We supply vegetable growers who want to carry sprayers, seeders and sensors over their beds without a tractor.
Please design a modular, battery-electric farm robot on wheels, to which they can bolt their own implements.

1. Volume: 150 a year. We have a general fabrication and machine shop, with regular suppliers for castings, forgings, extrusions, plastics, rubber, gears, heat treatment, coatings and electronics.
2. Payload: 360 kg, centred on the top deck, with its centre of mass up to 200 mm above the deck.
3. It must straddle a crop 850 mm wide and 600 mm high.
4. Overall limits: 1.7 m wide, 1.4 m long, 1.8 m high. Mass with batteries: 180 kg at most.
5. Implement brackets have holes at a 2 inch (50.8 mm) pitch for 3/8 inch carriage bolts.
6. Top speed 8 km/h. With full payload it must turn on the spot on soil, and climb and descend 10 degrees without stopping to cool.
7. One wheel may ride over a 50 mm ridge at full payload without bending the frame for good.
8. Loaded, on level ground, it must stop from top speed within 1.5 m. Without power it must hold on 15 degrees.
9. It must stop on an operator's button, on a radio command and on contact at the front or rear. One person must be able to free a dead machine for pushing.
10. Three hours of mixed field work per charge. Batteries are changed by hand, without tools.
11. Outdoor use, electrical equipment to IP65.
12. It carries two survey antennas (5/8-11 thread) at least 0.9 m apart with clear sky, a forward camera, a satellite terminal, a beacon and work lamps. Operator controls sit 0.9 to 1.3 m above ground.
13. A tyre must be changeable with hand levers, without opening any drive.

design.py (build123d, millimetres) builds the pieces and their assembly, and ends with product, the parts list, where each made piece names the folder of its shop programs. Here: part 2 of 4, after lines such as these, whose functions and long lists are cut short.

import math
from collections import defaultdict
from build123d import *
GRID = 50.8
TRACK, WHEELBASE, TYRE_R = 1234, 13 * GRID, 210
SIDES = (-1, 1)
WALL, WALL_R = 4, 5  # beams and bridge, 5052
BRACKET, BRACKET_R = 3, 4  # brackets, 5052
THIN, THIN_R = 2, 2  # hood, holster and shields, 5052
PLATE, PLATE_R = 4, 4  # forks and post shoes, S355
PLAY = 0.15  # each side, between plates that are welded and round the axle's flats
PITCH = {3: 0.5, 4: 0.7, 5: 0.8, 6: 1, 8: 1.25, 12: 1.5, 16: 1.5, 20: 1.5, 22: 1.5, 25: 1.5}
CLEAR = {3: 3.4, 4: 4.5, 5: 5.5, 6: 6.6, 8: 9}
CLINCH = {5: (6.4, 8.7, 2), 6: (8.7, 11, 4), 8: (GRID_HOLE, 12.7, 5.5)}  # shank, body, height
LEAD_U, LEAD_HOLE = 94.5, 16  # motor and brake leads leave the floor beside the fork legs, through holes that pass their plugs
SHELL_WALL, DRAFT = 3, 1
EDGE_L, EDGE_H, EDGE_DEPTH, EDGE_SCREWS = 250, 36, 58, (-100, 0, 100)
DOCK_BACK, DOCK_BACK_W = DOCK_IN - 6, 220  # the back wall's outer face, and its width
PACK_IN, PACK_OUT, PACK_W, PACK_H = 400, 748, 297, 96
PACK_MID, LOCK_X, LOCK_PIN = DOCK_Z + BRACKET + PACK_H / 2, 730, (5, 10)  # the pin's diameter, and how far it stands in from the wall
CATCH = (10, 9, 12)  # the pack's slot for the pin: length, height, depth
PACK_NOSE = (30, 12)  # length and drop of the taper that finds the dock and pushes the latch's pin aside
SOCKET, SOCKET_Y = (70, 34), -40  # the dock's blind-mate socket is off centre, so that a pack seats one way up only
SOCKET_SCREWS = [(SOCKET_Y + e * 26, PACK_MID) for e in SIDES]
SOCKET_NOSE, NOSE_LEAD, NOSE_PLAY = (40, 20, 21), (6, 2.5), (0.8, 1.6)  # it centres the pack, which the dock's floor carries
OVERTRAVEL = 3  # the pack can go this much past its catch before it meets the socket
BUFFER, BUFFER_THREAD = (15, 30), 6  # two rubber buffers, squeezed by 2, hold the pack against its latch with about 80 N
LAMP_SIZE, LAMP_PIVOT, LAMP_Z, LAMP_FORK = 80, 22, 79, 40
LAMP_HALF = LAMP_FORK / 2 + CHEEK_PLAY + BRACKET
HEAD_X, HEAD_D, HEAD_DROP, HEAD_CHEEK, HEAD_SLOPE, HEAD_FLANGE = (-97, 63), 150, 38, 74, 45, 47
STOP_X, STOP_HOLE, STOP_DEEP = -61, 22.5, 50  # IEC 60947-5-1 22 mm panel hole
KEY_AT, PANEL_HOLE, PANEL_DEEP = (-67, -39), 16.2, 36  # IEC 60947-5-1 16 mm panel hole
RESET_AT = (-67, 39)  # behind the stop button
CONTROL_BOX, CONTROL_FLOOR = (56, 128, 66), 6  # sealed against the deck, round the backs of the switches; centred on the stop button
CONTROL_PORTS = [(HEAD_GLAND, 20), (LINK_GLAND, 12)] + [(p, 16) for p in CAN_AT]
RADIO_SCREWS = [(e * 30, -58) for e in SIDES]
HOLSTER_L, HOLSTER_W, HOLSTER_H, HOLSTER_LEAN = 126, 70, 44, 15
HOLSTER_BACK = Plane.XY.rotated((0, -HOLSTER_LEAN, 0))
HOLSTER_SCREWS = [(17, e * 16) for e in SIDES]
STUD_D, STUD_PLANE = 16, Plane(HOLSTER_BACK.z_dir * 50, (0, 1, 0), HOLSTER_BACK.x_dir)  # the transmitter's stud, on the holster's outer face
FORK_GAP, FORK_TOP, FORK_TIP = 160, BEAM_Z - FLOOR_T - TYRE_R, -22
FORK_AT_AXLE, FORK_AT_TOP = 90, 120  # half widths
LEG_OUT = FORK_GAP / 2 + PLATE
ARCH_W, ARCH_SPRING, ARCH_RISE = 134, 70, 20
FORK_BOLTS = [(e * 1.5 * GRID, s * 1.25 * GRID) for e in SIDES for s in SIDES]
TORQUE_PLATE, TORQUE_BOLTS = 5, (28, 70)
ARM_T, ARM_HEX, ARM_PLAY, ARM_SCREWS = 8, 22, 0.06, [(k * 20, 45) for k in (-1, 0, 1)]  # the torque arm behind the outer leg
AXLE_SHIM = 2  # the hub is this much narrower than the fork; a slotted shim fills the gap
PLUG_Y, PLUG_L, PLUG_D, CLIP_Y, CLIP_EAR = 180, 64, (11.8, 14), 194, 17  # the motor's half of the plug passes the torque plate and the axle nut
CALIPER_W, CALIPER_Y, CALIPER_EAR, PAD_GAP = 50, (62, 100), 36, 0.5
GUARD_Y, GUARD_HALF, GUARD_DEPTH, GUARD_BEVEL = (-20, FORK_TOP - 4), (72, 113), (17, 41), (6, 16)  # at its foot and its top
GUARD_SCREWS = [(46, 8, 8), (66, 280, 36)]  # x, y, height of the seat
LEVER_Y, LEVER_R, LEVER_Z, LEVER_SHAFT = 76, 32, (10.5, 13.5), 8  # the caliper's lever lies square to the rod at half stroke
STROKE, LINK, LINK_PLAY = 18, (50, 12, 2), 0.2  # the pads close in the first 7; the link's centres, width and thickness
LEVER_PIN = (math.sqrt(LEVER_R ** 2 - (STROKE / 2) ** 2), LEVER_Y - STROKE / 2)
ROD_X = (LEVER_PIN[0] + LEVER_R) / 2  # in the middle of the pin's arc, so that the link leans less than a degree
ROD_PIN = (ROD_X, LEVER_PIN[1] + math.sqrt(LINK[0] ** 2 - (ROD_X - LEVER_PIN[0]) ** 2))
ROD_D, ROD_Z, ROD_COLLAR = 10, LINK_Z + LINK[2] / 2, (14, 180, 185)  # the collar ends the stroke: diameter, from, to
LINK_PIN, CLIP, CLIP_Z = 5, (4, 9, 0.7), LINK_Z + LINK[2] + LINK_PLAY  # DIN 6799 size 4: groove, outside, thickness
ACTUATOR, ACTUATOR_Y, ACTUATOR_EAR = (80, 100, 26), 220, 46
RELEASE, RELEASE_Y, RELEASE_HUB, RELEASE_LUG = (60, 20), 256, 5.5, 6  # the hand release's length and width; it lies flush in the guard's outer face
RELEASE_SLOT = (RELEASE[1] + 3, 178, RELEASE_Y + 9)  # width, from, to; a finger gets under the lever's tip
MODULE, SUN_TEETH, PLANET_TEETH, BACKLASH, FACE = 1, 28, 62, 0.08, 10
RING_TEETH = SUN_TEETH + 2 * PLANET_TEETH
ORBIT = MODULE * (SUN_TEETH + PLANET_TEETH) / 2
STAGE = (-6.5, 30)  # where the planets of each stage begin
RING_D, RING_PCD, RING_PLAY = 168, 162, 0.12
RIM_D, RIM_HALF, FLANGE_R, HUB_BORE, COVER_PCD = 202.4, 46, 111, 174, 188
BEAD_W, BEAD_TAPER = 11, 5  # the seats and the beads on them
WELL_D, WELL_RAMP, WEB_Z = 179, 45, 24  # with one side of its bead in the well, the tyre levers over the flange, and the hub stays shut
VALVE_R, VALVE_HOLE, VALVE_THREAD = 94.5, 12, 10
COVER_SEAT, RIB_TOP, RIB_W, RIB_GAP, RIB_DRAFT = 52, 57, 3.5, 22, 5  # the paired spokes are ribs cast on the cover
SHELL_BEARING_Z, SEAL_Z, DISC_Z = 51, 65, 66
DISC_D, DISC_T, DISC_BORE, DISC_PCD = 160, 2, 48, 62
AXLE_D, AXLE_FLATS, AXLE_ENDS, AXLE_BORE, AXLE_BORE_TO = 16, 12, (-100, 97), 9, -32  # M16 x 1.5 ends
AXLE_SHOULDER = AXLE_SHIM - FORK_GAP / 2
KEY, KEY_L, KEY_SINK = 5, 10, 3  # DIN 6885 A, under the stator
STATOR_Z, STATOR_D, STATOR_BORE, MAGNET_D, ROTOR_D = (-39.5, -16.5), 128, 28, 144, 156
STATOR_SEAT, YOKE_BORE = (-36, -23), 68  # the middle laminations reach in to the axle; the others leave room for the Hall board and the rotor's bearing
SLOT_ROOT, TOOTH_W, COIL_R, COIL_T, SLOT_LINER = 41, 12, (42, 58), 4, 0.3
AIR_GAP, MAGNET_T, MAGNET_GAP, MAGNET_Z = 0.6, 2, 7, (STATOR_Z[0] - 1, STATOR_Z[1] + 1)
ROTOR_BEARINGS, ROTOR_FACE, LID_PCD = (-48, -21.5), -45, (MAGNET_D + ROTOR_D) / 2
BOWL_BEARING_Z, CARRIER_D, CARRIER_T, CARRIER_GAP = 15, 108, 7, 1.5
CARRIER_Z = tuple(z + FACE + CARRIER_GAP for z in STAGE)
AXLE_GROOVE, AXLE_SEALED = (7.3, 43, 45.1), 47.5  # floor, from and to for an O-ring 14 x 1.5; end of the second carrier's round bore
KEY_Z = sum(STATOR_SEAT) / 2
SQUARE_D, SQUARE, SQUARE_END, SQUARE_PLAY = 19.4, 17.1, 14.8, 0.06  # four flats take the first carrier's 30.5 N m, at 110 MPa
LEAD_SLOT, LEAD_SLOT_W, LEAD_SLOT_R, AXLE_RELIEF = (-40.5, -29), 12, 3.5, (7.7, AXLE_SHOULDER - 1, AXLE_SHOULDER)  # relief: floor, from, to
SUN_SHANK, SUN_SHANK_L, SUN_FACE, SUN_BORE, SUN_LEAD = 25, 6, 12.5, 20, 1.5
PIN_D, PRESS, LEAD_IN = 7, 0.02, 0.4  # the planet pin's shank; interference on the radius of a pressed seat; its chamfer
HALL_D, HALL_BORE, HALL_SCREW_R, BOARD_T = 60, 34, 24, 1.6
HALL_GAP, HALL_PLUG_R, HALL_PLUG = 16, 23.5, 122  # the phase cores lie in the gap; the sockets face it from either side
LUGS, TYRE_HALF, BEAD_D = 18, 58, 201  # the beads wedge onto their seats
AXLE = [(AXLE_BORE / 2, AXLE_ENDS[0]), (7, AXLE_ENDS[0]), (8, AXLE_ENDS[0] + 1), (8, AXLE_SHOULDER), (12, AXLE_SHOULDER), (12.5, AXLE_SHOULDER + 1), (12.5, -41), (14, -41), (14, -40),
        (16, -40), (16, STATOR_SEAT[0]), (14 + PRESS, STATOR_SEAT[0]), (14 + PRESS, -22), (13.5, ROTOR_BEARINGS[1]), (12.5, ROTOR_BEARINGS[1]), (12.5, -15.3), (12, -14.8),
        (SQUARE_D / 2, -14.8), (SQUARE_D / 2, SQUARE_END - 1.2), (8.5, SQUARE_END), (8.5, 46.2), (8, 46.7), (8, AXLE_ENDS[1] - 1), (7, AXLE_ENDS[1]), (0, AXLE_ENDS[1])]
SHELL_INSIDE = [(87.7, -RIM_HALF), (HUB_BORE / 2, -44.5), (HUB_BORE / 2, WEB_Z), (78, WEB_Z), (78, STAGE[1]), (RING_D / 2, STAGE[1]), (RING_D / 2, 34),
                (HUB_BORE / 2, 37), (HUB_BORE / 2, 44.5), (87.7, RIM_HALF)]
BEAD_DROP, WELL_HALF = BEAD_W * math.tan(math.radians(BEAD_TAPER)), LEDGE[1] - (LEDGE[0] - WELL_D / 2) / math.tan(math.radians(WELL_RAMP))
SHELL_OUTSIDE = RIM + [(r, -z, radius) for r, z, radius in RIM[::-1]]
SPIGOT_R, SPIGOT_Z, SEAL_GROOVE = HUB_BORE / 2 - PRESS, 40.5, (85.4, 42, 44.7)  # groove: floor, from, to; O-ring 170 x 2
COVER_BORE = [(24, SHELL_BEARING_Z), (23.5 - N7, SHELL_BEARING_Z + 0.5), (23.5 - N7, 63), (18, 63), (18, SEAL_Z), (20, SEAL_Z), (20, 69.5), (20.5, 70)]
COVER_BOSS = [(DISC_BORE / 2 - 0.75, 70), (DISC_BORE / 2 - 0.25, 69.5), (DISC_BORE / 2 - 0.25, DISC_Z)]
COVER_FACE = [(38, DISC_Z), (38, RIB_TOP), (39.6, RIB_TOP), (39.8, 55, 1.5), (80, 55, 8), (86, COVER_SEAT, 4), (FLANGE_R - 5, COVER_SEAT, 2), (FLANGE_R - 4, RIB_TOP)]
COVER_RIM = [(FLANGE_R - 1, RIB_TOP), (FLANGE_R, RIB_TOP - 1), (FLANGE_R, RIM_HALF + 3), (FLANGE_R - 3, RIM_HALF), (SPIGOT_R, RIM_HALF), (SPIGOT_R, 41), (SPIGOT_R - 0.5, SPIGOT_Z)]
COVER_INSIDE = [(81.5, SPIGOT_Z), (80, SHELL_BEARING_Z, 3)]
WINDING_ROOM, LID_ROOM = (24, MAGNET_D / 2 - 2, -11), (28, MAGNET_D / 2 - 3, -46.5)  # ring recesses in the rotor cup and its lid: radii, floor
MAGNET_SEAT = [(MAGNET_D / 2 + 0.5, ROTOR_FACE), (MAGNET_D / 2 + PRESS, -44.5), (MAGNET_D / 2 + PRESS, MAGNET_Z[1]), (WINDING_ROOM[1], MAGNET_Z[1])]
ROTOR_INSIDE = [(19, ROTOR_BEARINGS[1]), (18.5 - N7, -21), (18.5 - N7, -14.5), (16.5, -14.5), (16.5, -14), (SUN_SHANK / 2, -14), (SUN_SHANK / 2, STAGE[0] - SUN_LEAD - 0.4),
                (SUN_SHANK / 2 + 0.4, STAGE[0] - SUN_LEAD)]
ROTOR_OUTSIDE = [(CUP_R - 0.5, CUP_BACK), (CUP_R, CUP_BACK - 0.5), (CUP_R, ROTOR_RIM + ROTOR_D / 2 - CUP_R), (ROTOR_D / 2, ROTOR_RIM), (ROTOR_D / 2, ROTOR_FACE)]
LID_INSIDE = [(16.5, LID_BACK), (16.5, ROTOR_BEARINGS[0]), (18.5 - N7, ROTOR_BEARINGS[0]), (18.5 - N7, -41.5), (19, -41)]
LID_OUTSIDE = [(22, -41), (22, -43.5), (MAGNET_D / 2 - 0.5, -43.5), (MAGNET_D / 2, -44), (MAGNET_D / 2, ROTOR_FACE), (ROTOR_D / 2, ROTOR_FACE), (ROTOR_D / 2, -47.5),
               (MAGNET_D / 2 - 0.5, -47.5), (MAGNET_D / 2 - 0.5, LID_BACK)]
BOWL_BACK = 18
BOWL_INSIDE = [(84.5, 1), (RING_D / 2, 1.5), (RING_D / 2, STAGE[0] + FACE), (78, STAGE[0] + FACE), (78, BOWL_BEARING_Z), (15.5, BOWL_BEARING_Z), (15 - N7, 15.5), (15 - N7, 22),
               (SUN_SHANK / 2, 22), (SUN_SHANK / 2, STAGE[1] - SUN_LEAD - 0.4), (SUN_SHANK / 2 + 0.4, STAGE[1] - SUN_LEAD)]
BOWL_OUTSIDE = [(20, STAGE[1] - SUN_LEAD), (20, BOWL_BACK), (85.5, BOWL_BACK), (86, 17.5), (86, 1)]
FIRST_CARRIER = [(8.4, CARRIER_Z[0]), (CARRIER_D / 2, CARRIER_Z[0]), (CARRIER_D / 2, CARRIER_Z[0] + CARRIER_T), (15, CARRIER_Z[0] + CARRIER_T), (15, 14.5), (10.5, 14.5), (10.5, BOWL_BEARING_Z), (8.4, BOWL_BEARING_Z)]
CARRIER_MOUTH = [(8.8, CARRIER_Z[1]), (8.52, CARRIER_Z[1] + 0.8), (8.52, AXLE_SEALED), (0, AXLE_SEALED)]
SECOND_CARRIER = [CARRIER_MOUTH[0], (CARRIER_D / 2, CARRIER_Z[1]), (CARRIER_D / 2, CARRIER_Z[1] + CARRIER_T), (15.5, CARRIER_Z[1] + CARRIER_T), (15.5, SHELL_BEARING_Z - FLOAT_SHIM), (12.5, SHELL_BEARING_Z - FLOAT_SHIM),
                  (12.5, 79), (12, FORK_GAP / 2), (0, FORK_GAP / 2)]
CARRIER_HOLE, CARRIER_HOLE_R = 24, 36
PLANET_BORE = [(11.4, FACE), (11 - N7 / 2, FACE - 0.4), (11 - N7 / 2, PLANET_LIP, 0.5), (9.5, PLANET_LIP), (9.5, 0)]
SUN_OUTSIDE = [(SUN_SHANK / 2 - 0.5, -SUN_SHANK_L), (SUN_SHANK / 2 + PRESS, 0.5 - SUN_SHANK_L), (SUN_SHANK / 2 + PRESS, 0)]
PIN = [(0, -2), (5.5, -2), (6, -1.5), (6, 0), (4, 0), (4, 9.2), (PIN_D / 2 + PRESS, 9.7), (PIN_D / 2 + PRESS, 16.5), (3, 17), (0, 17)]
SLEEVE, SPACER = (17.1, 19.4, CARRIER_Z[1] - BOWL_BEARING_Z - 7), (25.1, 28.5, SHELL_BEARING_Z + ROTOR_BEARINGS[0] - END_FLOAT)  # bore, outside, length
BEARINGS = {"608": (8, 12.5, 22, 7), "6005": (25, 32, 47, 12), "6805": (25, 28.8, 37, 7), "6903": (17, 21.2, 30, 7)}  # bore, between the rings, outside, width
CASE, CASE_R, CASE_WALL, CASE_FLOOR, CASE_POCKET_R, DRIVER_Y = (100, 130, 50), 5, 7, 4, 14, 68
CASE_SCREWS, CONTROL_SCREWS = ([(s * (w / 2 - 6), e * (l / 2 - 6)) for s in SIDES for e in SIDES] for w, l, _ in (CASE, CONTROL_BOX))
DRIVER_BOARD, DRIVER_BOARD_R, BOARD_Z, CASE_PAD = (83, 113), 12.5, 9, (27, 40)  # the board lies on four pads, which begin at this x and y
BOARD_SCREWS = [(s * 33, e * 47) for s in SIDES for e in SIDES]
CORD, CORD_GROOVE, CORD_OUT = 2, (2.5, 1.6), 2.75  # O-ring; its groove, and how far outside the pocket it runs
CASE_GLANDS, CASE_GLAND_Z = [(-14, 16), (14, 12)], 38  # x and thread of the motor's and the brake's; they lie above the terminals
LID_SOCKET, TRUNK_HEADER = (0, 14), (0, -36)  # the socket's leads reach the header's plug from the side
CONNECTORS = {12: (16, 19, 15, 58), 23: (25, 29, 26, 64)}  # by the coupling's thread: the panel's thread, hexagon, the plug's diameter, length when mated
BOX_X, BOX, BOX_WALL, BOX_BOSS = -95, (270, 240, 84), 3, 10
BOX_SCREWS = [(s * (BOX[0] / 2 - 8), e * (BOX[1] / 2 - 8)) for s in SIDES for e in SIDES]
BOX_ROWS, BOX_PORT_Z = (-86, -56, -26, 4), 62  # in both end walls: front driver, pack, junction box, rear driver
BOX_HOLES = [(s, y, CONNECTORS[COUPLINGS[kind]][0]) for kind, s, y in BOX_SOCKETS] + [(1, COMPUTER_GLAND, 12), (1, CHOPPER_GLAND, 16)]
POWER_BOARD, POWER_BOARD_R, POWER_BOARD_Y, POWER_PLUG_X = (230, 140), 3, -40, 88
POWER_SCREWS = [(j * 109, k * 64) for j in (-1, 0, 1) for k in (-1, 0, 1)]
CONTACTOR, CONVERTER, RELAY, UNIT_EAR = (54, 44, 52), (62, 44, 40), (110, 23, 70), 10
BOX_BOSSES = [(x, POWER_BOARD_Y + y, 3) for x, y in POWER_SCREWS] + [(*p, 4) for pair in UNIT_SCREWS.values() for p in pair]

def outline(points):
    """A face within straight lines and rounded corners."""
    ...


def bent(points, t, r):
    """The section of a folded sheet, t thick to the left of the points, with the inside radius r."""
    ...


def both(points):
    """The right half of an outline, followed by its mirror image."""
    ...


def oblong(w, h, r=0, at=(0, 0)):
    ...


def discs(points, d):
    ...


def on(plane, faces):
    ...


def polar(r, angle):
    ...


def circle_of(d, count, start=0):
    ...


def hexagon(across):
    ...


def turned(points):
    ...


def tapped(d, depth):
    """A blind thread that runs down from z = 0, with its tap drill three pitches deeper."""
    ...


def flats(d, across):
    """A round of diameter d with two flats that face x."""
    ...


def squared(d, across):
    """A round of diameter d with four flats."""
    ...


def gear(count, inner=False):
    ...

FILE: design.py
def make_lamp_bracket():
    x, top = LAMP_HALF, LAMP_PIVOT + 11
    with BuildPart() as bracket:
        extrude(Plane.XZ * bent([(-x, top), (-x, 0), (x, 0), (x, top)], BRACKET, BRACKET_R), 18, both=True)
        extrude(Plane.YZ * outline(both([(18, 0), (18, top, 10)])), x, both=True, mode=Mode.INTERSECT)
        extrude(on(Plane.YZ, discs([(0, LAMP_PIVOT)], CLEAR[6])), x, both=True, mode=Mode.SUBTRACT)
        extrude(discs([(0, 0)], CLEAR[8]), BRACKET, mode=Mode.SUBTRACT)
    return bracket.part


def holster_seat():
    """The control head's leaning flange: the origin at its toe, x up its slope, z out of it."""
    up = Vector(math.cos(math.radians(HEAD_SLOPE)), 0, math.sin(math.radians(HEAD_SLOPE)))
    return Plane(Vector(HEAD_X[1], 0, BRACKET) - up * HEAD_FLANGE, up, (up.Z, 0, -up.X))


def make_control_head():
    """Origin under its deck, on the post's axis."""
    left, right, y, t, bend = *HEAD_X, HEAD_D / 2, BRACKET, BRACKET + BRACKET_R
    toe = holster_seat().origin
    with BuildPart() as head:
        extrude(Plane.XZ * bent([(toe.X, toe.Z), (right, t), (left, t), (left, t - HEAD_CHEEK)], t, BRACKET_R), 45, both=True)
        with BuildPart():
            extrude(Plane.YZ * bent([(y, t - HEAD_DROP), (y, t), (-y, t), (-y, t - HEAD_DROP)], t, BRACKET_R), -left, both=True)
            face = [(left + bend + 1, t), (left + bend + 1, -10), (left + 20, t - HEAD_DROP, 3), (right - 40, t - HEAD_DROP, 3), (right - 18, -10), (right - 18, t)]
            extrude(Plane.XZ * outline(face), y, both=True, mode=Mode.INTERSECT)
        extrude(on(Plane.XZ, discs([(x, -19) for x in (-66, -24, 18)], CLEAR[5])), y, both=True, mode=Mode.SUBTRACT)
        extrude(discs([(0, e * GRID) for e in SIDES], CLEAR[8]) + discs([(STOP_X, 0)], STOP_HOLE) + discs([KEY_AT, RESET_AT], PANEL_HOLE), t, mode=Mode.SUBTRACT)
        extrude(discs([(STOP_X + u, v) for u, v in CONTROL_SCREWS], CLEAR[4]), t, mode=Mode.SUBTRACT)
        extrude(on(Plane.YZ.offset(left), discs(RADIO_SCREWS, CLEAR[5])), t, mode=Mode.SUBTRACT)
        extrude(on(holster_seat(), discs(HOLSTER_SCREWS, CLINCH[5][0])), -t, mode=Mode.SUBTRACT)
    return head.part


def make_pendant_holster():
    """A slotted cradle; its upper end lies in z = 0, and its back leans away from there."""
    y, bend, back = HOLSTER_W / 2, THIN + THIN_R, HOLSTER_BACK
    end = back.z_dir * HOLSTER_L
    with BuildPart() as holster:
        extrude(back.offset(bend) * bent([(HOLSTER_H, y), (0, y), (0, -y), (HOLSTER_H, -y)], THIN, THIN_R), HOLSTER_L - 2 * bend - 2)
        extrude(Plane.XZ * bent([(end.X + HOLSTER_H - 8, end.Z), (end.X, end.Z), (0, 0), (HOLSTER_H - 8, 0)], THIN, THIN_R), y - bend - 1, both=True)
        with BuildSketch(Plane(end / 2, back.x_dir, (0, -1, 0))):
            with Locations((HOLSTER_H / 2 + 2, 0)), GridLocations(15, 54, 2, 2):
                SlotOverall(46, 9, rotation=90)
        extrude(amount=y, both=True, mode=Mode.SUBTRACT)
        extrude(discs(HOLSTER_SCREWS, CLEAR[5] + 0.5), THIN, mode=Mode.SUBTRACT)
        extrude(on(STUD_PLANE, discs([(0, 0)], STUD_D)), THIN, mode=Mode.SUBTRACT)
    return holster.part


# ======== Fork

def fork_half(y):
    return FORK_AT_AXLE + (FORK_AT_TOP - FORK_AT_AXLE) * y / FORK_TOP


def make_fork_crown():
    """Half of the top with one arched face."""
    x, toe, top = ARCH_W / 2, Vector(fork_half(FORK_TIP), FORK_TIP), Vector(FORK_AT_TOP, FORK_TOP)
    spring, face = (top - toe).length - ARCH_SPRING, Plane(toe, (0, 0, 1), (top - toe).cross(Vector(0, 0, -1)))
    with BuildPart() as crown:
        extrude(bent([(toe.X, toe.Y), (top.X, top.Y), (0, FORK_TOP)], PLATE, PLATE_R), FORK_GAP / 2, both=True)
        with BuildSketch(face):
            with BuildLine():
                ThreePointArc((-x, spring), (0, spring + ARCH_RISE), (x, spring))
                Polyline((x, spring), (x, 16), (x + 11, -2), (-x - 11, -2), (-x, 16), (-x, spring))
            make_face()
        extrude(amount=PLATE, mode=Mode.SUBTRACT)
        extrude(on(Plane.XZ.offset(-FORK_TOP), discs(FORK_BOLTS, CLEAR[8] + 0.5)), PLATE, mode=Mode.SUBTRACT)
    return crown.part


def leg(holes):
    """A fork leg, with an open slot for the axle's flats."""
    with BuildPart() as plate:
        with BuildSketch():
            add(outline(both([(fork_half(FORK_TIP), FORK_TIP, 3), (FORK_AT_TOP, FORK_TOP, PLATE + PLATE_R)])))
            x = AXLE_FLATS / 2 + PLAY
            add([flats(AXLE_D, 2 * x), outline(both([(x + 2, FORK_TIP), (x, FORK_TIP + 4), (x, 0)]))] + holes, mode=Mode.SUBTRACT)
        extrude(amount=PLATE)
    return plate.part


CALIPER_NUTS, ACTUATOR_SCREWS = [(s * CALIPER_EAR, sum(CALIPER_Y) / 2) for s in SIDES], [(s * ACTUATOR_EAR, ACTUATOR_Y) for s in SIDES]
OUTER_LEG_TAPS = [(s * x, y, 4) for x, y, _ in GUARD_SCREWS for s in SIDES] + [(*p, 4) for p in ACTUATOR_SCREWS]
INNER_LEG_TAPS, TORQUE_NUTS = [(CLIP_EAR, CLIP_Y, 4)], [(0, y) for y in TORQUE_BOLTS]


def make_outer_leg(drilled=True):
    window = oblong(CALIPER_W + 2, CALIPER_Y[1] - CALIPER_Y[0] + 2, 2, (0, sum(CALIPER_Y) / 2))
    return leg([window] + discs(CALIPER_NUTS, CLINCH[6][0]) + discs(ARM_SCREWS, CLEAR[8]) + [discs([(x, y)], d)[0] for x, y, d in OUTER_LEG_TAPS if drilled])


def make_inner_leg(drilled=True):
    return leg(discs(TORQUE_NUTS, CLINCH[8][0]) + [discs([(x, y)], d)[0] for x, y, d in INNER_LEG_TAPS if drilled])


def make_torque_plate():
    """Closed round the axle's flats: it keeps the axle in its slot, and still while its nuts are drawn up."""
    with BuildPart() as plate:
        with BuildSketch():
            add(outline(both([(22, -19, 12), (15, TORQUE_BOLTS[1] + 14, 12)])))
            add([flats(AXLE_D + 2 * PLAY, AXLE_FLATS + 2 * PLAY)] + discs(TORQUE_NUTS, CLEAR[8]), mode=Mode.SUBTRACT)
        extrude(amount=TORQUE_PLATE)
    return plate.part


def make_torque_arm(finished=True):
    """Takes the wheel's reaction from the second carrier's hexagon to the outer leg."""
    x, y = ARM_SCREWS[-1]
    with BuildPart() as arm:
        with BuildSketch():
            add(outline(both([(20, -21, 14), (x + 13, y + 11, 10)])))
            add([hexagon(ARM_HEX + ARM_PLAY)] + discs(ARM_SCREWS, 8) if finished else discs([(0, 0)], ARM_HEX - 1), mode=Mode.SUBTRACT)
        extrude(amount=ARM_T)
    return arm.part


def make_brake_link():
    """Takes up the arc of the caliper's lever; the spring pulls on it. Bronze runs dry on the stainless pins."""
    long, wide, thick = LINK
    with BuildPart() as link:
        with BuildSketch():
            SlotCenterToCenter(long, wide)
            add(discs([(s * long / 2, 0) for s in SIDES], LINK_PIN + LINK_PLAY), mode=Mode.SUBTRACT)
        extrude(amount=thick)
    return link.part


def guard_body(wall):
    """The guard's wedge, or with a wall the room in it; z from the leg's face."""
    low, high = GUARD_Y[0] + wall, GUARD_Y[1] - wall
    half = lambda y, inset: GUARD_HALF[0] + (GUARD_HALF[1] - GUARD_HALF[0]) * (y - GUARD_Y[0]) / (GUARD_Y[1] - GUARD_Y[0]) - wall - inset
    base = [(half(y, 0), y, 0) for y in (low, high)]
    face = [(half(y, bevel * (1 - wall / depth)), y + way * 0.06 * (depth - wall), depth - wall) for y, way, bevel, depth in zip((low, high), (1, -1), GUARD_BEVEL, GUARD_DEPTH)]
    with BuildPart() as wedge:
        extrude(Plane.YZ * outline([(p[1], p[2]) for p in base + face[::-1]]), FORK_AT_TOP, both=True)
        for s in SIDES:
            a, b, c = (Vector(s * p[0], *p[1:]) for p in (*base, face[1]))
            split(bisect_by=Plane(a, z_dir=(c - a).cross(b - a) * s))
        fillet([e for e in wedge.edges() if e.center().Z > 0.1], SHELL_WALL + 2 - wall)
    return wedge.part


def guard_wells():
    """What the screws and their heads take out of the guard; the wide holes let it grow in the sun."""
    well = lambda seat: [(0, 0), (2.8, 0), (2.8 + seat / 100, seat), (5.4, seat), (5.7, seat + 12), (0, seat + 12)]
    return [Pos(s * x, y) * Solid.revolve(turned(well(seat)), 360, Axis.Z) for x, y, seat in GUARD_SCREWS for s in SIDES]


def make_fork_guard():
    """Covers the axle nut, the caliper and its actuator; the hand release is worked through it, away from the tyre."""
    boss = lambda seat: [(0, 0), (5, 0), (5.4, seat - 3), (7.6, seat - 2.5), (7.9, seat + 12), (0, seat + 12)]
    with BuildPart() as guard:
        add(guard_body(0))
        with BuildPart(mode=Mode.SUBTRACT):
            add(guard_body(SHELL_WALL))
            add([Pos(s * x, y) * Solid.revolve(turned(boss(seat)), 360, Axis.Z) for x, y, seat in GUARD_SCREWS for s in SIDES], mode=Mode.SUBTRACT)
        add(guard_wells(), mode=Mode.SUBTRACT)
        extrude(Plane.XZ.offset(-GUARD_Y[1]) * outline(both([(7, 0), (5.5, 17, 4)])), 3 * SHELL_WALL, mode=Mode.SUBTRACT)  # notch for the brake lead
        wide, low, high = RELEASE_SLOT
        extrude(Pos(0, 0, ACTUATOR[2]) * oblong(wide, high - low, 4, (0, (low + high) / 2)), GUARD_DEPTH[1] - ACTUATOR[2], taper=2 * DRAFT, mode=Mode.SUBTRACT)
    return guard.part


# ======== Hub motor

def make_axle():
    r = AXLE_BORE / 2
    with BuildPart() as axle:
        revolve(turned(AXLE + [(0, AXLE_BORE_TO + r * math.tan(math.radians(20))), (r, AXLE_BORE_TO)]), Axis.Z)
        sides = [oblong(4, AXLE_D, 0, (s * (AXLE_FLATS / 2 + 2), 0)) for s in SIDES]
        extrude(on(Plane.XY.offset(AXLE_ENDS[0]), sides), AXLE_SHOULDER - AXLE_ENDS[0], mode=Mode.SUBTRACT)
        extrude(on(Plane.XY.offset(AXLE_SEALED - 0.3), sides), AXLE_ENDS[1], mode=Mode.SUBTRACT)
        with BuildSketch(Plane.XY.offset(CARRIER_Z[0])):
            Circle(SQUARE_D)
            Rectangle(SQUARE, SQUARE, mode=Mode.SUBTRACT)
        extrude(amount=SQUARE_END - CARRIER_Z[0], mode=Mode.SUBTRACT)
        extrude(Plane.YZ.offset(STATOR_BORE / 2 - KEY_SINK) * oblong(KEY, KEY_L, KEY / 2, (0, KEY_Z)), KEY + 2, mode=Mode.SUBTRACT)
        extrude(Plane.YZ.offset(1) * oblong(LEAD_SLOT_W, LEAD_SLOT[1] - LEAD_SLOT[0], LEAD_SLOT_R, (0, sum(LEAD_SLOT) / 2)), -20, mode=Mode.SUBTRACT)
        for floor, start, end in (AXLE_RELIEF, AXLE_GROOVE):
            revolve(turned([(floor, start), (AXLE_D, start), (AXLE_D, end), (floor, end)]), Axis.Z, mode=Mode.SUBTRACT)
    return axle.part


COVER_BOLTS, RING_BOLTS, DISC_BOLTS = circle_of(COVER_PCD, 6), circle_of(RING_PCD, 6), circle_of(DISC_PCD, 6, 30)
LID_BOLTS, PINS, VALVE = circle_of(LID_PCD, 4), circle_of(2 * ORBIT, 3), polar(VALVE_R, 90)
RING_PINS, RING_PIN = circle_of(RING_PCD, 2, 90), 3  # spring pins pass the second ring's torque to the shell
COVER_THREAD, DISC_THREAD, LID_THREAD = 11.5, 9.5, 6.5


def make_hub_shell():
    """The motor's housing and the rim's barrel; air-tight, so that the tyre needs no tube."""
    with BuildPart() as shell:
        revolve(turned(SHELL_INSIDE + SHELL_OUTSIDE), Axis.Z)
        for s in SIDES:
            with Locations(Plane((0, 0, s * RIM_HALF), (1, 0, 0), (0, 0, s))), Locations(COVER_BOLTS):
                add(tapped(6, COVER_THREAD), mode=Mode.SUBTRACT)
        extrude(on(Plane.XY.offset(WEB_Z), discs(RING_BOLTS, CLEAR[3]) + discs(RING_PINS, RING_PIN)), STAGE[1] - WEB_Z, mode=Mode.SUBTRACT)
        for d, deep in ((6, VALVE_THREAD), (6 - PITCH[6], RIM_HALF - WELL_HALF)):  # the air comes out on the well's ramp
            extrude(on(Plane.XY.offset(-RIM_HALF), discs([VALVE], d)), deep, mode=Mode.SUBTRACT)
    return shell.part


def cover_ribs(top):
    """Six pairs of spokes, from the bearing's boss out to the rim's flange."""
    lean = math.tan(math.radians(RIB_DRAFT))
    half = lambda z: RIB_W / 2 + (RIB_TOP - z) * lean
    section = [(half(COVER_SEAT - 1), COVER_SEAT - 1), (half(top), top)]
    rib = lambda s: Solid.extrude(Plane.YZ.offset(34) * Pos(s * RIB_GAP / 2, 0) * outline(both(section)), (FLANGE_R - 37.5, 0, 0))
    return [Rot(Z=60 * k) * rib(s) for k in range(6) for s in SIDES]


def make_hub_cover():
    """Side of the hub and flange of the rim; both sides take the same cover."""
    floor, start, end = SEAL_GROOVE
    with BuildPart() as cover:
        revolve(turned(COVER_BORE + COVER_BOSS + COVER_FACE + COVER_RIM + COVER_INSIDE), Axis.Z)
        add(cover_ribs(RIB_TOP))
        revolve(turned([(floor, start), (SPIGOT_R, start), (SPIGOT_R, end), (floor, end)]), Axis.Z, mode=Mode.SUBTRACT)
        extrude(on(Plane.XY.offset(RIM_HALF), discs(COVER_BOLTS, CLEAR[6]) + discs([VALVE], VALVE_HOLE)), COVER_SEAT - RIM_HALF + 1, mode=Mode.SUBTRACT)
        with Locations([(*p, DISC_Z) for p in DISC_BOLTS]):
            add(tapped(5, DISC_THREAD), mode=Mode.SUBTRACT)
    return cover.part

def make_rotor_cup():
    inner, outer, floor = WINDING_ROOM
    with BuildPart() as cup:
        revolve(turned(MAGNET_SEAT + [(outer, floor), (inner, floor), (inner, ROTOR_BEARINGS[1])] + ROTOR_INSIDE + ROTOR_OUTSIDE), Axis.Z)
        with Locations(Plane((0, 0, ROTOR_FACE), (1, 0, 0), (0, 0, -1))), Locations(LID_BOLTS):
            add(tapped(3, LID_THREAD), mode=Mode.SUBTRACT)
    return cup.part


def make_rotor_lid():
    (inner, outer, floor), face = LID_ROOM, LID_OUTSIDE[1][1]
    with BuildPart() as lid:
        revolve(turned(LID_INSIDE + LID_OUTSIDE), Axis.Z)
        revolve(turned([(inner, face), (outer, face), (outer, floor), (inner, floor)]), Axis.Z, mode=Mode.SUBTRACT)
        extrude(on(Plane.XY.offset(ROTOR_FACE), discs(LID_BOLTS, CLEAR[3])), -5, mode=Mode.SUBTRACT)
    return lid.part


def make_sun_gear():
    """Its knurled shank is pressed into the rotor cup or the bowl, up to the teeth."""
    with BuildPart() as sun:
        extrude(gear(SUN_TEETH), SUN_FACE, dir=(0, 0, 1))
        revolve(turned([(0, 0), (0, -SUN_SHANK_L)] + SUN_OUTSIDE), Axis.Z)
        Cylinder(SUN_BORE / 2, 4 * SUN_FACE, mode=Mode.SUBTRACT)
    return sun.part


def make_planet_gear():
    with BuildPart() as planet:
        extrude(gear(PLANET_TEETH), FACE, dir=(0, 0, 1))
        revolve(turned([(0, 0), (0, FACE)] + PLANET_BORE), Axis.Z, mode=Mode.SUBTRACT)
    return planet.part


def make_ring_gear():
    with BuildPart() as ring:
        extrude(discs([(0, 0)], RING_D - RING_PLAY), FACE)
        chamfer(ring.edges().filter_by(GeomType.CIRCLE), LEAD_IN)
        extrude([gear(RING_TEETH, inner=True)] + discs(RING_BOLTS, 3) + discs(RING_PINS, RING_PIN), FACE, dir=(0, 0, 1), mode=Mode.SUBTRACT)
    return ring.part


def make_gear_bowl():
    """Carries the first ring gear and the second sun, on a bearing of its own."""
    with BuildPart() as bowl:
        revolve(turned(BOWL_INSIDE + BOWL_OUTSIDE), Axis.Z)
        extrude(discs(RING_BOLTS, CLEAR[3]), BOWL_BACK, mode=Mode.SUBTRACT)
    return bowl.part


CARRIER_HOLES = circle_of(2 * CARRIER_HOLE_R, 3, 60)
SQUARE_BORE = (SQUARE_D + 2 * SQUARE_PLAY, SQUARE + SQUARE_PLAY)


def make_first_carrier():
    with BuildPart() as carrier:
        revolve(turned(FIRST_CARRIER), Axis.Z)
        extrude(discs(PINS, PIN_D) + discs(CARRIER_HOLES, CARRIER_HOLE) + [squared(*SQUARE_BORE)], BOWL_BEARING_Z, mode=Mode.SUBTRACT)
    return carrier.part


CARRIER_BORE, HEX_L = (AXLE_D + 0.06, AXLE_FLATS + 0.06), ARM_T + 0.3


def make_second_carrier():
    """Its long hub carries the outer bearing and seal, keys the axle, and ends in the torque arm's hexagon."""
    with BuildPart() as carrier:
        revolve(turned(SECOND_CARRIER + CARRIER_MOUTH[:0:-1]), Axis.Z)
        with BuildSketch(Plane.XY.offset(FORK_GAP / 2)):
            Circle(ARM_HEX)
            add(hexagon(ARM_HEX), mode=Mode.SUBTRACT)
        extrude(amount=-HEX_L, mode=Mode.SUBTRACT)
        extrude(discs(PINS, PIN_D) + discs(CARRIER_HOLES, CARRIER_HOLE) + [flats(*CARRIER_BORE)], FORK_GAP / 2, mode=Mode.SUBTRACT)
    return carrier.part


def make_planet_pin():
    with BuildPart() as pin:
        revolve(turned(PIN), Axis.Z)
    return pin.part


def ring(bore, outside, length, lead_in=()):
    """lead_in: the diameters whose ends are chamfered."""
    with BuildPart() as part:
        with BuildSketch():
            Circle(outside / 2)
            Circle(bore / 2, mode=Mode.SUBTRACT)
        extrude(amount=length)
        if lead_in:
            chamfer([e for e in part.edges().filter_by(GeomType.CIRCLE) if round(2 * e.radius, 2) in lead_in], LEAD_IN)
    return part.part


def make_axle_sleeve():
    return ring(*SLEEVE, SLEEVE[:1])


def make_bearing_spacer():
    return ring(*SPACER, SPACER[:1])


def make_brake_disc():
    """A perforated ring on six pairs of swept arms."""
    inner, outer = 39, 64
    with BuildPart() as disc:
        with BuildSketch():
            Circle(DISC_D / 2)
            Circle(DISC_BORE / 2, mode=Mode.SUBTRACT)
            wide = outline([(*polar(inner, -22), 2), (*polar(outer, -4), 2), (*polar(outer + 1, 10), 30), (*polar(outer, 24), 2), (*polar(inner, 22), 2)])
            slim = outline([(*polar(inner + 4, 31), 1.5), (*polar(outer, 30), 2), (*polar(outer, 49), 2)])
            with PolarLocations(0, 6):
                add([wide, slim], mode=Mode.SUBTRACT)
            add(discs(DISC_BOLTS, CLEAR[5]) + discs(circle_of(outer + DISC_D / 2, 24), 6), mode=Mode.SUBTRACT)
        extrude(amount=DISC_T)
    return disc.part


HALL_SCREWS = [polar(HALL_SCREW_R, a) for a in (90, 270)]


def make_hall_board():
    with BuildPart() as board:
        with BuildSketch():
            Circle(HALL_D / 2)
            add(discs([(0, 0)], HALL_BORE) + discs(HALL_SCREWS, 3.2) + [oblong(HALL_D, HALL_GAP, 0, (-HALL_D / 2, 0))], mode=Mode.SUBTRACT)
        extrude(amount=BOARD_T)
    return board.part


# ======== Sealed cases, drivers and power board

def case_pocket(size):
    return tuple(v - 2 * CASE_WALL for v in size[:2])


CASE_WELLS = [(2 * CASE_PAD[0], case_pocket(CASE)[1] - 6), (case_pocket(CASE)[0] - 6, 2 * CASE_PAD[1])]  # room under the board's leads
CASE_THREAD, PAD_THREAD, WELL_R = 10.5, 5.2, 9


def cord_path(size, out=CORD_OUT):
    return oblong(*(v + 2 * out for v in case_pocket(size)), CASE_POCKET_R + out)


def sealed_case(size, floor, screws):
    """A milled box, with a groove for its O-ring and threads for what closes it."""
    w, l, h = size
    with BuildPart() as case:
        extrude(oblong(w, l, CASE_R), h)
        extrude(Pos(0, 0, floor) * oblong(*case_pocket(size), CASE_POCKET_R), h, mode=Mode.SUBTRACT)
        with BuildSketch(Plane.XY.offset(h)):
            add(cord_path(size, CORD_OUT + CORD_GROOVE[0] / 2))
            add(cord_path(size, CORD_OUT - CORD_GROOVE[0] / 2), mode=Mode.SUBTRACT)
        extrude(amount=-CORD_GROOVE[1], mode=Mode.SUBTRACT)
        with Locations([(*p, h) for p in screws]):
            add(tapped(4, CASE_THREAD), mode=Mode.SUBTRACT)
    return case.part


def make_control_box():
    """Closes the backs of stop button, key and reset; every lead comes in from below, through a gland or a socket."""
    with BuildPart() as box:
        add(sealed_case(CONTROL_BOX, CONTROL_FLOOR, CONTROL_SCREWS))
        extrude([discs([p], d)[0] for p, d in CONTROL_PORTS], CONTROL_FLOOR, mode=Mode.SUBTRACT)  # M20, M16 and M12 x 1.5
    return box.part


def make_driver_case():
    with BuildPart() as case:
        add(sealed_case(CASE, BOARD_Z, CASE_SCREWS))
        for well in CASE_WELLS:
            extrude(Pos(0, 0, CASE_FLOOR) * oblong(*well, WELL_R), BOARD_Z, mode=Mode.SUBTRACT)
        with Locations(Plane((0, 0, 0), (1, 0, 0), (0, 0, -1))), Locations(CASE_SCREWS):
            add(tapped(4, CASE_THREAD), mode=Mode.SUBTRACT)
        with Locations([(*p, BOARD_Z) for p in BOARD_SCREWS]):
            add(tapped(3, PAD_THREAD), mode=Mode.SUBTRACT)
        extrude(on(Plane.XZ.offset(-CASE[1] / 2), [discs([(x, CASE_GLAND_Z)], d)[0] for x, d in CASE_GLANDS]), CASE_WALL, mode=Mode.SUBTRACT)  # M16 and M12 x 1.5 glands
    return case.part


def make_driver_lid(drilled=True):
    with BuildPart() as lid:
        with BuildSketch():
            RectangleRounded(*CASE[:2], CASE_R)
            add(discs(CASE_SCREWS, CLEAR[4]) + discs([LID_SOCKET] * drilled, 16), mode=Mode.SUBTRACT)  # M16 x 1.5 for the panel socket
        extrude(amount=WALL)
    return lid.part


def bare_board(size, r, screws):
    with BuildPart() as board:
        with BuildSketch():
            RectangleRounded(*size, r)
            add(discs(screws, 3.2), mode=Mode.SUBTRACT)
        extrude(amount=BOARD_T)
    return board.part


def make_driver_board():
    return bare_board(DRIVER_BOARD, DRIVER_BOARD_R, BOARD_SCREWS)


def make_power_board():
    return bare_board(POWER_BOARD, POWER_BOARD_R, POWER_SCREWS)


# ======== Bought parts, modelled by their outsides

def spun(profile):
    with BuildPart() as part:
        revolve(turned(profile), Axis.Z)
    return part.part


def screw(d, length, head, key):
    """head: its outline from the bearing face to the crown."""
    with BuildPart() as part:
        revolve(turned([(0, -length), (d / 2 - d / 10, -length), (d / 2, d / 10 - length), (d / 2, 0), *head, (0, head[-1][1])]), Axis.Z)
        extrude(Pos(0, 0, head[-1][1]) * hexagon(key), -0.55 * head[-1][1], mode=Mode.SUBTRACT)
    return part.part


def button_screw(d, length):
    """ISO 7380-1"""
    across, high, key = {3: (5.7, 1.65, 2), 4: (7.6, 2.2, 2.5), 5: (9.5, 2.75, 3), 6: (10.5, 3.3, 4)}[d]
    return screw(d, length, [(across / 2, 0), (across / 2, 0.2 * high), (0.4 * across, 0.65 * high), (0.62 * key, high)], key)


def cap_screw(d, length):
    """ISO 4762"""
    across, key = {5: (8.5, 4), 8: (13, 6)}[d]
    return screw(d, length, [(across / 2, 0), (across / 2, 0.9 * d), (0.45 * across, d)], key)


def flange_screw(d, length):
    """ISO 7380-2"""
    flange, thick, across, high, key = {4: (9.4, 0.8, 7.6, 2.2, 2.5), 8: (17.8, 1.5, 14, 4.4, 5)}[d]
    return screw(d, length, [(flange / 2, 0), (flange / 2, thick), (across / 2, thick + 0.1), (0.4 * across, 0.77 * high), (0.64 * key, high)], key)


def nut(d, across, high, collar=0):
    with BuildPart() as part:
        extrude(hexagon(across), high)
        if collar:
            extrude(discs([(0, 0)], 0.9 * across), high + collar)
        Hole(d / 2)
    return part.part


def clinch_nut(d):
    shank, body, high = CLINCH[d]
    return spun([(d / 2, -0.9), (shank / 2, -0.9), (shank / 2, 0), (body / 2, 0), (body / 2, high), (d / 2, high)])


def gland(d):
    across, bore, high = {12: (15, 6.6, 22), 16: (19, 8.8, 25), 20: (24, 10.4, 28)}[d]
    with BuildPart() as part:
        revolve(turned([(0, -8), (d / 2, -8), (d / 2, 0), (d / 2 - 0.4, 0), (d / 2 - 0.4, 5.5), (0.55 * across, 5.5), (0.55 * across, high - 5), (d / 2 - 0.4, high), (0, high)]), Axis.Z)
        extrude(hexagon(across), 3.5)
        Hole(bore / 2)
    return part.part


def socket(coupling, capped=False):
    """A round connector that screws into a wall from outside."""
    d, across = CONNECTORS[coupling][:2]
    with BuildPart() as part:
        revolve(turned([(0, -8), (d / 2 - 0.8, -8), (d / 2, -7.2), (d / 2, 0), (coupling / 2, 0), (coupling / 2, 15.5), (coupling / 2 - 0.5, 16), (0, 16)]), Axis.Z)
        extrude(hexagon(across), 4)
        if capped:
            extrude(Pos(0, 0, 6) * discs([(0, 0)], coupling + 3)[0], 12)
    return part.part


def plug(coupling):
    """As mated, from the wall that carries its socket."""
    across, length = CONNECTORS[coupling][2:]
    r = across / 2
    return spun([(coupling / 2, 6), (r, 6), (r, 20), (r - 1, 21), (r - 1, length - 16), (5.5, length), (0, length), (0, 16), (coupling / 2, 16)])


def panel_switch(top):
    """A 16 mm switch; top: its outline above the panel."""
    return spun([(0, -PANEL_DEEP), (7, -PANEL_DEEP), (7, -12), (8, -12), (8, 0)] + top)


def key_switch():
    with BuildPart() as part:
        add(panel_switch([(10, 0), (10, 4, 1), (6, 5), (0, 5)]))
        extrude(Plane.YZ * outline(both([(4, 5), (4, 8), (10, 11, 2), (10, 24, 5)])), 2, both=True)
    return part.part


def bearing_ring(name, outer):
    bore, between, outside, width = BEARINGS[name]
    return ring(between, outside, width, [outside]) if outer else ring(bore, between, width, [bore])


def block(size, r=0, holes=(), depth=0):
    """A box that stands on z = 0; holes (x, y, diameter) go up into it."""
    with BuildPart() as part:
        extrude(oblong(*size[:2], r), size[2])
        if holes:
            extrude([discs([(x, y)], d)[0] for x, y, d in holes], depth or size[2], mode=Mode.SUBTRACT)
    return part.part


def o_ring(bore, cord):
    with BuildPart() as part:
        Torus((bore + cord) / 2, cord / 2)
    return part.part


def lid_seal(size):
    path = cord_path(size).outer_wire()
    with BuildPart() as part:
        with BuildSketch(Plane(path @ 0, z_dir=path % 0)):
            Circle(CORD / 2)
        sweep(path=path)
    return part.part


def tyre():
    """4.80-8 with chevron lugs; its beads sit on the 8 inch rim."""
    def carcass(bead, curve):
        arch = Edge.make_spline([(r, 0, z) for r, z in curve + [(r, -z) for r, z in curve[-2::-1]]])
        base = [(r, 0, z) for r, z in bead[::-1] + [(r, -z) for r, z in bead]]
        return Face(Wire([arch, *Wire.make_polygon([arch @ 0, *base, arch @ 1], close=False).edges()]))

    def lug(side):
        # Across the tread: z, angle, root and top radius, width at the top
        rows = [(-4, 9, 190, TYRE_R, 8), (6, 6, 190, TYRE_R, 11), (30, -1, 186, TYRE_R - 1, 11), (52, -6, 174, TYRE_R - 4, 11), (TYRE_HALF, -7, 164, TYRE_R - 14, 11)]
        return Solid.make_loft([(Pos(0, 0, side * z) * Rot(Z=a) * outline([(low, -w), (top, -w / 2), (top, w / 2), (low, w)])).outer_wire() for z, a, low, top, w in rows], ruled=True)

    toe = (BEAD_D / 2 - BEAD_DROP, RIM_HALF - BEAD_W)
    with BuildPart() as part:
        revolve(carcass([toe, (BEAD_D / 2, RIM_HALF)], [(FLANGE_R + 1, RIM_HALF), (128, 53), (150, TYRE_HALF - 1), (178, 54), (195, 34), (200, 0)]), Axis.Z, clean=False)
        for s in SIDES:
            revolve(turned([(152, s * (TYRE_HALF - 4)), (153, s * (TYRE_HALF + 0.5)), (157, s * (TYRE_HALF + 0.5)), (158, s * (TYRE_HALF - 4))]), Axis.Z, clean=False)  # scuff rib
        add([Rot(Z=(k + 0.5) * 180 / LUGS) * lug(SIDES[k % 2]) for k in range(2 * LUGS)], clean=False)
        revolve(carcass([toe], [(FLANGE_R, toe[1]), (130, 46), (150, TYRE_HALF - 7), (175, 48), (189, 31), (193, 0)]), Axis.Z, mode=Mode.SUBTRACT, clean=False)
    return part.part


def tyre_valve():
    """Origin on its sealing washer."""
    with BuildPart() as part:
        revolve(turned([(0, -8), (3, -8), (3, 0), (4.8, 0), (4.8, 1), (3.8, 1), (3.8, 17), (0, 17)]), Axis.Z)
        extrude(Pos(0, 0, 1) * hexagon(9), 6)
        Hole(1.2)
    return part.part


def stator_core():
    """Twelve teeth on a keyed yoke."""
    r, long, (start, end) = STATOR_D / 2, STATOR_Z[1] - STATOR_Z[0], (z - STATOR_Z[0] for z in STATOR_SEAT)
    flank = lambda radius, s: (*polar(radius, s * (15 - math.degrees(math.asin(TOOTH_W / 2 / radius)))), 1)
    slot = outline([flank(SLOT_ROOT, -1), flank(r - 4, -1), polar(r - 2, -2), polar(r + 1, -2), polar(r + 1, 2), polar(r - 2, 2), flank(r - 4, 1), flank(SLOT_ROOT, 1)])
    with BuildPart() as part:
        with BuildSketch():
            Circle(r)
            with PolarLocations(0, 12, 15):
                add(slot, mode=Mode.SUBTRACT)
            key = STATOR_BORE / 2 + KEY - KEY_SINK + 0.3
            add(discs([(0, 0)], STATOR_BORE) + discs(HALL_SCREWS, 3) + [oblong(key, KEY, 0, (key / 2, 0))], mode=Mode.SUBTRACT)
        extrude(amount=long)
        for low, high in ((0, start), (end, long)):
            extrude(on(Plane.XY.offset(low), discs([(0, 0)], YOKE_BORE)), high - low, mode=Mode.SUBTRACT)
        revolve(turned([(0, start), (STATOR_BORE / 2 + LEAD_IN, start), (0, start + STATOR_BORE / 2 + LEAD_IN)]), Axis.Z, mode=Mode.SUBTRACT)
    return part.part


def stator_winding():
    """Twelve coils, joined by the star point's ring."""
    long, wide, (root, tip) = STATOR_Z[1] - STATOR_Z[0], TOOTH_W + 2 * SLOT_LINER, COIL_R
    with BuildPart() as coil:
        extrude(Plane.YZ.offset(root) * oblong(wide + 2 * COIL_T, long + 2 * COIL_T, COIL_T, (0, long / 2)), tip - root)
        extrude(Plane.YZ.offset(root) * oblong(wide, long, 0, (0, long / 2)), tip - root, mode=Mode.SUBTRACT)
    with BuildPart() as part:
        with PolarLocations(0, 12):
            add(coil.part)
        revolve(Plane.XZ * oblong(3, 2, 0, (root, long + COIL_T / 2)), Axis.Z)
    return part.part


def magnet_ring():
    with BuildPart() as part:
        with BuildSketch():
            Circle(MAGNET_D / 2)
            Circle(STATOR_D / 2 + AIR_GAP, mode=Mode.SUBTRACT)
            with PolarLocations(STATOR_D / 2 + AIR_GAP, 14):
                Rectangle(2 * MAGNET_T, MAGNET_GAP, mode=Mode.SUBTRACT)
        extrude(amount=MAGNET_Z[1] - MAGNET_Z[0])
        chamfer([e for e in part.edges().filter_by(GeomType.CIRCLE) if e.radius > MAGNET_D / 2 - 1], LEAD_IN)
    return part.part


def lever_shaft(play=0):
    """With the plate of its ball ramp."""
    r, plate = LEVER_SHAFT / 2 + play, 9 + play
    return Solid.revolve(turned([(0, -4 - play), (plate, -4 - play), (plate, play), (r, play), (r, LEVER_Z[0]), (0, LEVER_Z[0])]), 360, Axis.Z)


def link_pin(place):
    """Stands on the lever or the rod, with a groove for its clip."""
    r, floor, top = LINK_PIN / 2, CLIP[0] / 2, CLIP_Z + CLIP[2] + 0.05
    section = [(0, LEVER_Z[1]), (r, LEVER_Z[1]), (r, CLIP_Z), (floor, CLIP_Z), (floor, top), (r, top), (r, top + 0.8), (r - 0.4, top + 1.2), (0, top + 1.2)]
    return Pos(place) * Solid.revolve(turned(section), 360, Axis.Z)


def retaining_clip():
    """DIN 6799, open toward -x."""
    groove, outside, thick = CLIP
    with BuildPart() as part:
        with BuildSketch():
            Circle(outside / 2)
            Circle(groove / 2, mode=Mode.SUBTRACT)
            add(oblong(outside, 0.83 * groove, 0, (-outside / 2, 0)), mode=Mode.SUBTRACT)
        extrude(amount=thick)
    return part.part


def caliper():
    """In the fork's frame: it reaches through the outer leg and floats on its two guides; the mouth between its pads is flared."""
    low, high = CALIPER_Y
    mid, inner, half = (low + high) / 2, RIB_TOP + 2, DISC_T / 2 + PAD_GAP
    mouth = [(low, -half - 2), (low + 6, -half), (DISC_D / 2 + 2, -half), (DISC_D / 2 + 2, half), (low + 6, half), (low, half + 2)]
    with BuildPart() as part:
        extrude(Pos(0, 0, inner) * oblong(CALIPER_W, high - low, 6, (0, mid)), LEG_OUT + 8 - inner)
        extrude(Pos(0, 0, LEG_OUT) * oblong(2 * CALIPER_EAR + 16, 18, 8, (0, mid)), 6)
        extrude(Pos(0, 0, LEG_OUT) * discs([(0, LEVER_Y)], 24)[0], LEVER_Z[0])
        add(Pos(0, LEVER_Y, LEG_OUT) * lever_shaft(0.05), mode=Mode.SUBTRACT)
        extrude(Plane.YZ * Pos(0, DISC_Z + DISC_T / 2) * outline(mouth), CALIPER_W, both=True, mode=Mode.SUBTRACT)
        extrude(on(Plane.XY.offset(LEG_OUT), discs(CALIPER_NUTS, CLEAR[6])), 6, mode=Mode.SUBTRACT)
    return part.part


def caliper_lever():
    """Origin on the outer leg's face, at the axle."""
    with BuildPart() as part:
        with BuildSketch(Plane.XY.offset(LEVER_Z[0])):
            SlotCenterPoint((Vector(0, LEVER_Y) + Vector(LEVER_PIN)) / 2, LEVER_PIN, 11)
            add(discs([(0, LEVER_Y)], 18))
        extrude(amount=LEVER_Z[1] - LEVER_Z[0])
        add([Pos(0, LEVER_Y) * lever_shaft(), link_pin(LEVER_PIN)])
    return part.part


def along_rod(d, start, end):
    return Solid.make_cylinder(d / 2, end - start, Plane((ROD_X, start, ROD_Z), z_dir=(0, 1, 0)))


RELEASE_AXIS = Plane((0, RELEASE_Y, ACTUATOR[2] + RELEASE_HUB), (0, 1, 0), (1, 0, 0))


def brake_actuator():
    """Origin on the outer leg's face, at the axle. Its motor pushes the rod out, and its spring draws it in."""
    (w, l, h), (collar, start, end) = ACTUATOR, ROD_COLLAR
    nose = ACTUATOR_Y - l / 2 - 14
    with BuildPart() as part:
        extrude(oblong(w, l, 6, (0, ACTUATOR_Y)), h)
        extrude(oblong(2 * ACTUATOR_EAR + 10, 14, 5, (0, ACTUATOR_Y)), 3)
        add(along_rod(ROD_D + 6, nose, start))
        add([along_rod(ROD_D + 0.1, nose, start), along_rod(collar + 0.1, start, end + STROKE)], mode=Mode.SUBTRACT)
        extrude(RELEASE_AXIS * outline(both([(4.5, -RELEASE_HUB), (4.5, 4.5, 4.4)])), RELEASE_LUG / 2, both=True)
        extrude(RELEASE_AXIS * discs([(0, 0)], 4.1)[0], RELEASE_LUG / 2, both=True, mode=Mode.SUBTRACT)
        extrude(Pos(0, 0, h) * oblong(RELEASE[1], 30, 6, (0, RELEASE_SLOT[1] + 15)), -8, mode=Mode.SUBTRACT)  # room for the finger
        extrude(discs(ACTUATOR_SCREWS, CLEAR[4]), h, mode=Mode.SUBTRACT)
    return part.part


def actuator_rod():
    """Its end is flat, so that the link pulls on its axis."""
    tip = ROD_PIN[1] - 6
    with BuildPart() as part:
        add([along_rod(ROD_D, tip, ROD_COLLAR[1]), along_rod(*ROD_COLLAR)])
        extrude(Pos(0, 0, LEVER_Z[1]) * oblong(ROD_D, 16, 0, (ROD_X, tip + 8)), ROD_D, mode=Mode.SUBTRACT)
        add(link_pin(ROD_PIN))
    return part.part


def release_lever():
    """Pulled out square, with about 60 N, it winds the actuator's spring and stays past centre; the next electric release throws it back."""
    (long, wide), r = RELEASE, RELEASE_HUB
    with BuildPart() as part:
        extrude(RELEASE_AXIS * outline([(r, r), (-long, 1, 1), (-long, -2.5, 1), (-28, -2.5), (-20, -r), (r, -r, 7)]), wide / 2, both=True)
        extrude(RELEASE_AXIS * oblong(13, 4 * r), RELEASE_LUG / 2 + 0.1, both=True, mode=Mode.SUBTRACT)
        extrude(RELEASE_AXIS * discs([(0, 0)], 4)[0], RELEASE_LUG / 2 + 0.1, both=True)
    return part.part


def axle_shim():
    """Open toward y, so that it goes in over the axle's flats."""
    x = AXLE_FLATS / 2 + PLAY
    with BuildPart() as part:
        extrude(outline(both([(15, -21, 3), (15, 15, 3), (x + 1, 15), (x, 12), (x, -AXLE_D / 2 - PLAY, 2)])), AXLE_SHIM)
    return part.part


def motor_plug():
    """A mated pair along y; the motor's half is the slim one."""
    slim, stout = (d / 2 for d in PLUG_D)
    with BuildPart() as part:
        revolve(outline([(0, -PLUG_L / 2), (4.6, -PLUG_L / 2), (slim, -22), (slim, -4), (stout, -4), (stout, 22), (4.6, PLUG_L / 2), (0, PLUG_L / 2)]), Axis.Y)
    return part.part


def plug_clip():
    """Round the stout half of the plug, with an ear that lies on the leg."""
    with BuildPart() as part:
        extrude(Plane.XZ * discs([(0, 0)], PLUG_D[1] + 3)[0], 6, both=True)
        extrude(Pos(0, 0, LEG_OUT - LEAD_U) * oblong(CLIP_EAR + 12, 12, 3, (-CLIP_EAR / 2, 0)), 3)
        extrude(Plane.XZ * discs([(0, 0)], PLUG_D[1] - 2 * PRESS)[0], 6, both=True, mode=Mode.SUBTRACT)
        extrude(discs([(-CLIP_EAR, 0)], CLEAR[4]), -12, mode=Mode.SUBTRACT)
    return part.part


def safety_edge():
    """A pressure-sensitive rubber profile on its rail; z out of the bracket."""
    h, deep = EDGE_H / 2, EDGE_DEPTH
    section = [(h, 0), (h, 12, 2), (h - 4, 16, 2), (h - 5, deep - 26, 3), (h - 1, deep - 18, 5), (h - 2, deep, 12)]
    with BuildPart() as part:
        extrude(Plane.YZ * outline(both(section)), EDGE_L / 2 - 4, both=True)
        extrude([Plane.YZ.offset(x) * outline(both([(h, 0), (h, deep, 14)])) for x in (-EDGE_L / 2, EDGE_L / 2 - 4)], 4)
        extrude(discs([(x, 0) for x in EDGE_SCREWS], 5), 10, mode=Mode.SUBTRACT)
    return part.part


def battery():
    """In the bridge's frame, at the right end."""
    nose, drop = PACK_NOSE
    section = lambda x, inset: Plane.YZ.offset(x) * oblong(PACK_W - 2 * inset, PACK_H - 2 * inset, 6, (0, PACK_MID))
    with BuildPart() as part:
        loft([section(PACK_IN, drop), section(PACK_IN + nose, 0), section(PACK_OUT, 0)], ruled=True)
        extrude(Plane.YZ.offset(PACK_OUT) * oblong(170, PACK_H - 20, 8, (0, PACK_MID)), -38, mode=Mode.SUBTRACT)
        extrude([Plane.YZ.offset(PACK_OUT) * oblong(40, PACK_H - 20, 5, (s * 116, PACK_MID)) for s in SIDES], -4, mode=Mode.SUBTRACT)
        mouth = lambda x, flare: Plane.YZ.offset(x) * oblong(*(size + play + 2 * flare for size, play in zip(SOCKET_NOSE, NOSE_PLAY)), 4, (SOCKET_Y, PACK_MID))
        loft([mouth(PACK_IN, 2), mouth(PACK_IN + 2, 0), mouth(PACK_IN + SOCKET_NOSE[2] + 1, 0)], ruled=True, mode=Mode.SUBTRACT)
        catch = oblong(*CATCH[:2], 1, (LOCK_X + (CATCH[0] - LOCK_PIN[0]) / 2, PACK_MID))
        extrude([Plane.XZ.offset(y) * catch for y in (-PACK_W / 2, PACK_W / 2 - CATCH[2])], CATCH[2], mode=Mode.SUBTRACT)
        add([battery_handle(), battery_button(True), battery_button(False)], mode=Mode.SUBTRACT)
    return part.part


def battery_button(round_one):
    """The pack's switch and the cap of its charge socket, let into the recesses beside the handle."""
    with BuildPart() as part:
        extrude(Plane.YZ.offset(PACK_OUT) * (discs([(-116, PACK_MID)], 18)[0] if round_one else oblong(26, 34, 3, (116, PACK_MID))), -10)
    return part.part


def battery_latch():
    """Origin on its clinch nut; z outward."""
    with BuildPart() as part:
        extrude(discs([(0, 0)], 8), -8)
        extrude(hexagon(13), 16)
        Hole(LOCK_PIN[0] / 2)
    return part.part


def latch_pin():
    r, tip = LOCK_PIN[0] / 2, -CLINCH[8][2] - BRACKET - LOCK_PIN[1]
    return spun([(0, tip), (r - 1, tip), (r, tip + 1), (r, 16), (6, 16), (6, 20), (10.5, 23, 1), (10.5, 29, 3), (0, 29)])


def dock_buffer():
    """At its free length; origin on the face with the thread."""
    r, long = BUFFER[0] / 2, BUFFER[1]
    return spun([(2, 0), (r, 0), (r, long, 2), (0, long), (0, BUFFER_THREAD), (2, BUFFER_THREAD)])


def battery_handle():
    """Its ends are let into the pack."""
    grip = both([(92, -21, 3), (92, 21, 3), (66, 21, 3), (56, 13, 6)])
    with BuildPart() as part:
        extrude(Plane.YZ.offset(PACK_OUT - 15) * Pos(0, PACK_MID) * outline(grip[:4] + grip[4:] + [(-66, -21, 3), (-56, -13, 6), (56, -13, 6), (66, -21, 3)]), 12)
    return part.part

def dock_socket():
    start, shoulder = DOCK_BACK + BRACKET, PACK_IN - OVERTRAVEL
    with BuildPart() as part:
        extrude(Plane.YZ.offset(start) * oblong(*SOCKET, 4, (SOCKET_Y, PACK_MID)), shoulder - start)
        extrude(Plane.YZ.offset(shoulder) * oblong(*SOCKET_NOSE[:2], 4, (SOCKET_Y, PACK_MID)), SOCKET_NOSE[2] - NOSE_LEAD[0])
        extrude(part.faces().sort_by(Axis.X)[-1], NOSE_LEAD[0], taper=math.degrees(math.atan2(NOSE_LEAD[1], NOSE_LEAD[0])))
        extrude(on(Plane.YZ.offset(start), discs(SOCKET_SCREWS, 5)), 10, mode=Mode.SUBTRACT)
    return part.part


def power_box():
    """A die-cast enclosure, drilled for its sockets and glands. Corner columns take the lid's screws and the floor's."""
    w, l, h = BOX
    with BuildPart() as part:
        extrude(oblong(w, l, 8), h)
        extrude(Pos(0, 0, BOX_WALL) * oblong(w - 2 * BOX_WALL, l - 2 * BOX_WALL, 5), h, mode=Mode.SUBTRACT)
        extrude(discs(BOX_SCREWS, 14), h)
        extrude([discs([(x, y)], 2 * d + 1)[0] for x, y, d in BOX_BOSSES], BOX_BOSS)
        extrude([Pos(0, 0, BOX_BOSS) * discs([(x, y)], d)[0] for x, y, d in BOX_BOSSES], -8, mode=Mode.SUBTRACT)
        extrude([Pos(0, 0, z) * f for z in (0, h - 12) for f in discs(BOX_SCREWS, 5)], 12, mode=Mode.SUBTRACT)
        extrude([Plane.YZ.offset(s * w / 2) * discs([(y, BOX_PORT_Z)], d)[0] for s, y, d in BOX_HOLES], BOX_WALL, both=True, mode=Mode.SUBTRACT)
    return part.part


def flanged_unit(size):
    """A contactor, a converter or a relay on its foot."""
    x = size[0] / 2 + UNIT_EAR
    with BuildPart() as part:
        extrude(oblong(2 * x + 9, 14, 5), 3)
        extrude(oblong(*size[:2], 6), size[2])
        extrude(discs([(s * x, 0) for s in SIDES], CLEAR[4]), 3, mode=Mode.SUBTRACT)
        extrude(on(Plane.XZ.offset(size[1] / 2), discs([(s * 10, size[2] - 8) for s in SIDES], 9)), 4)
    return part.part
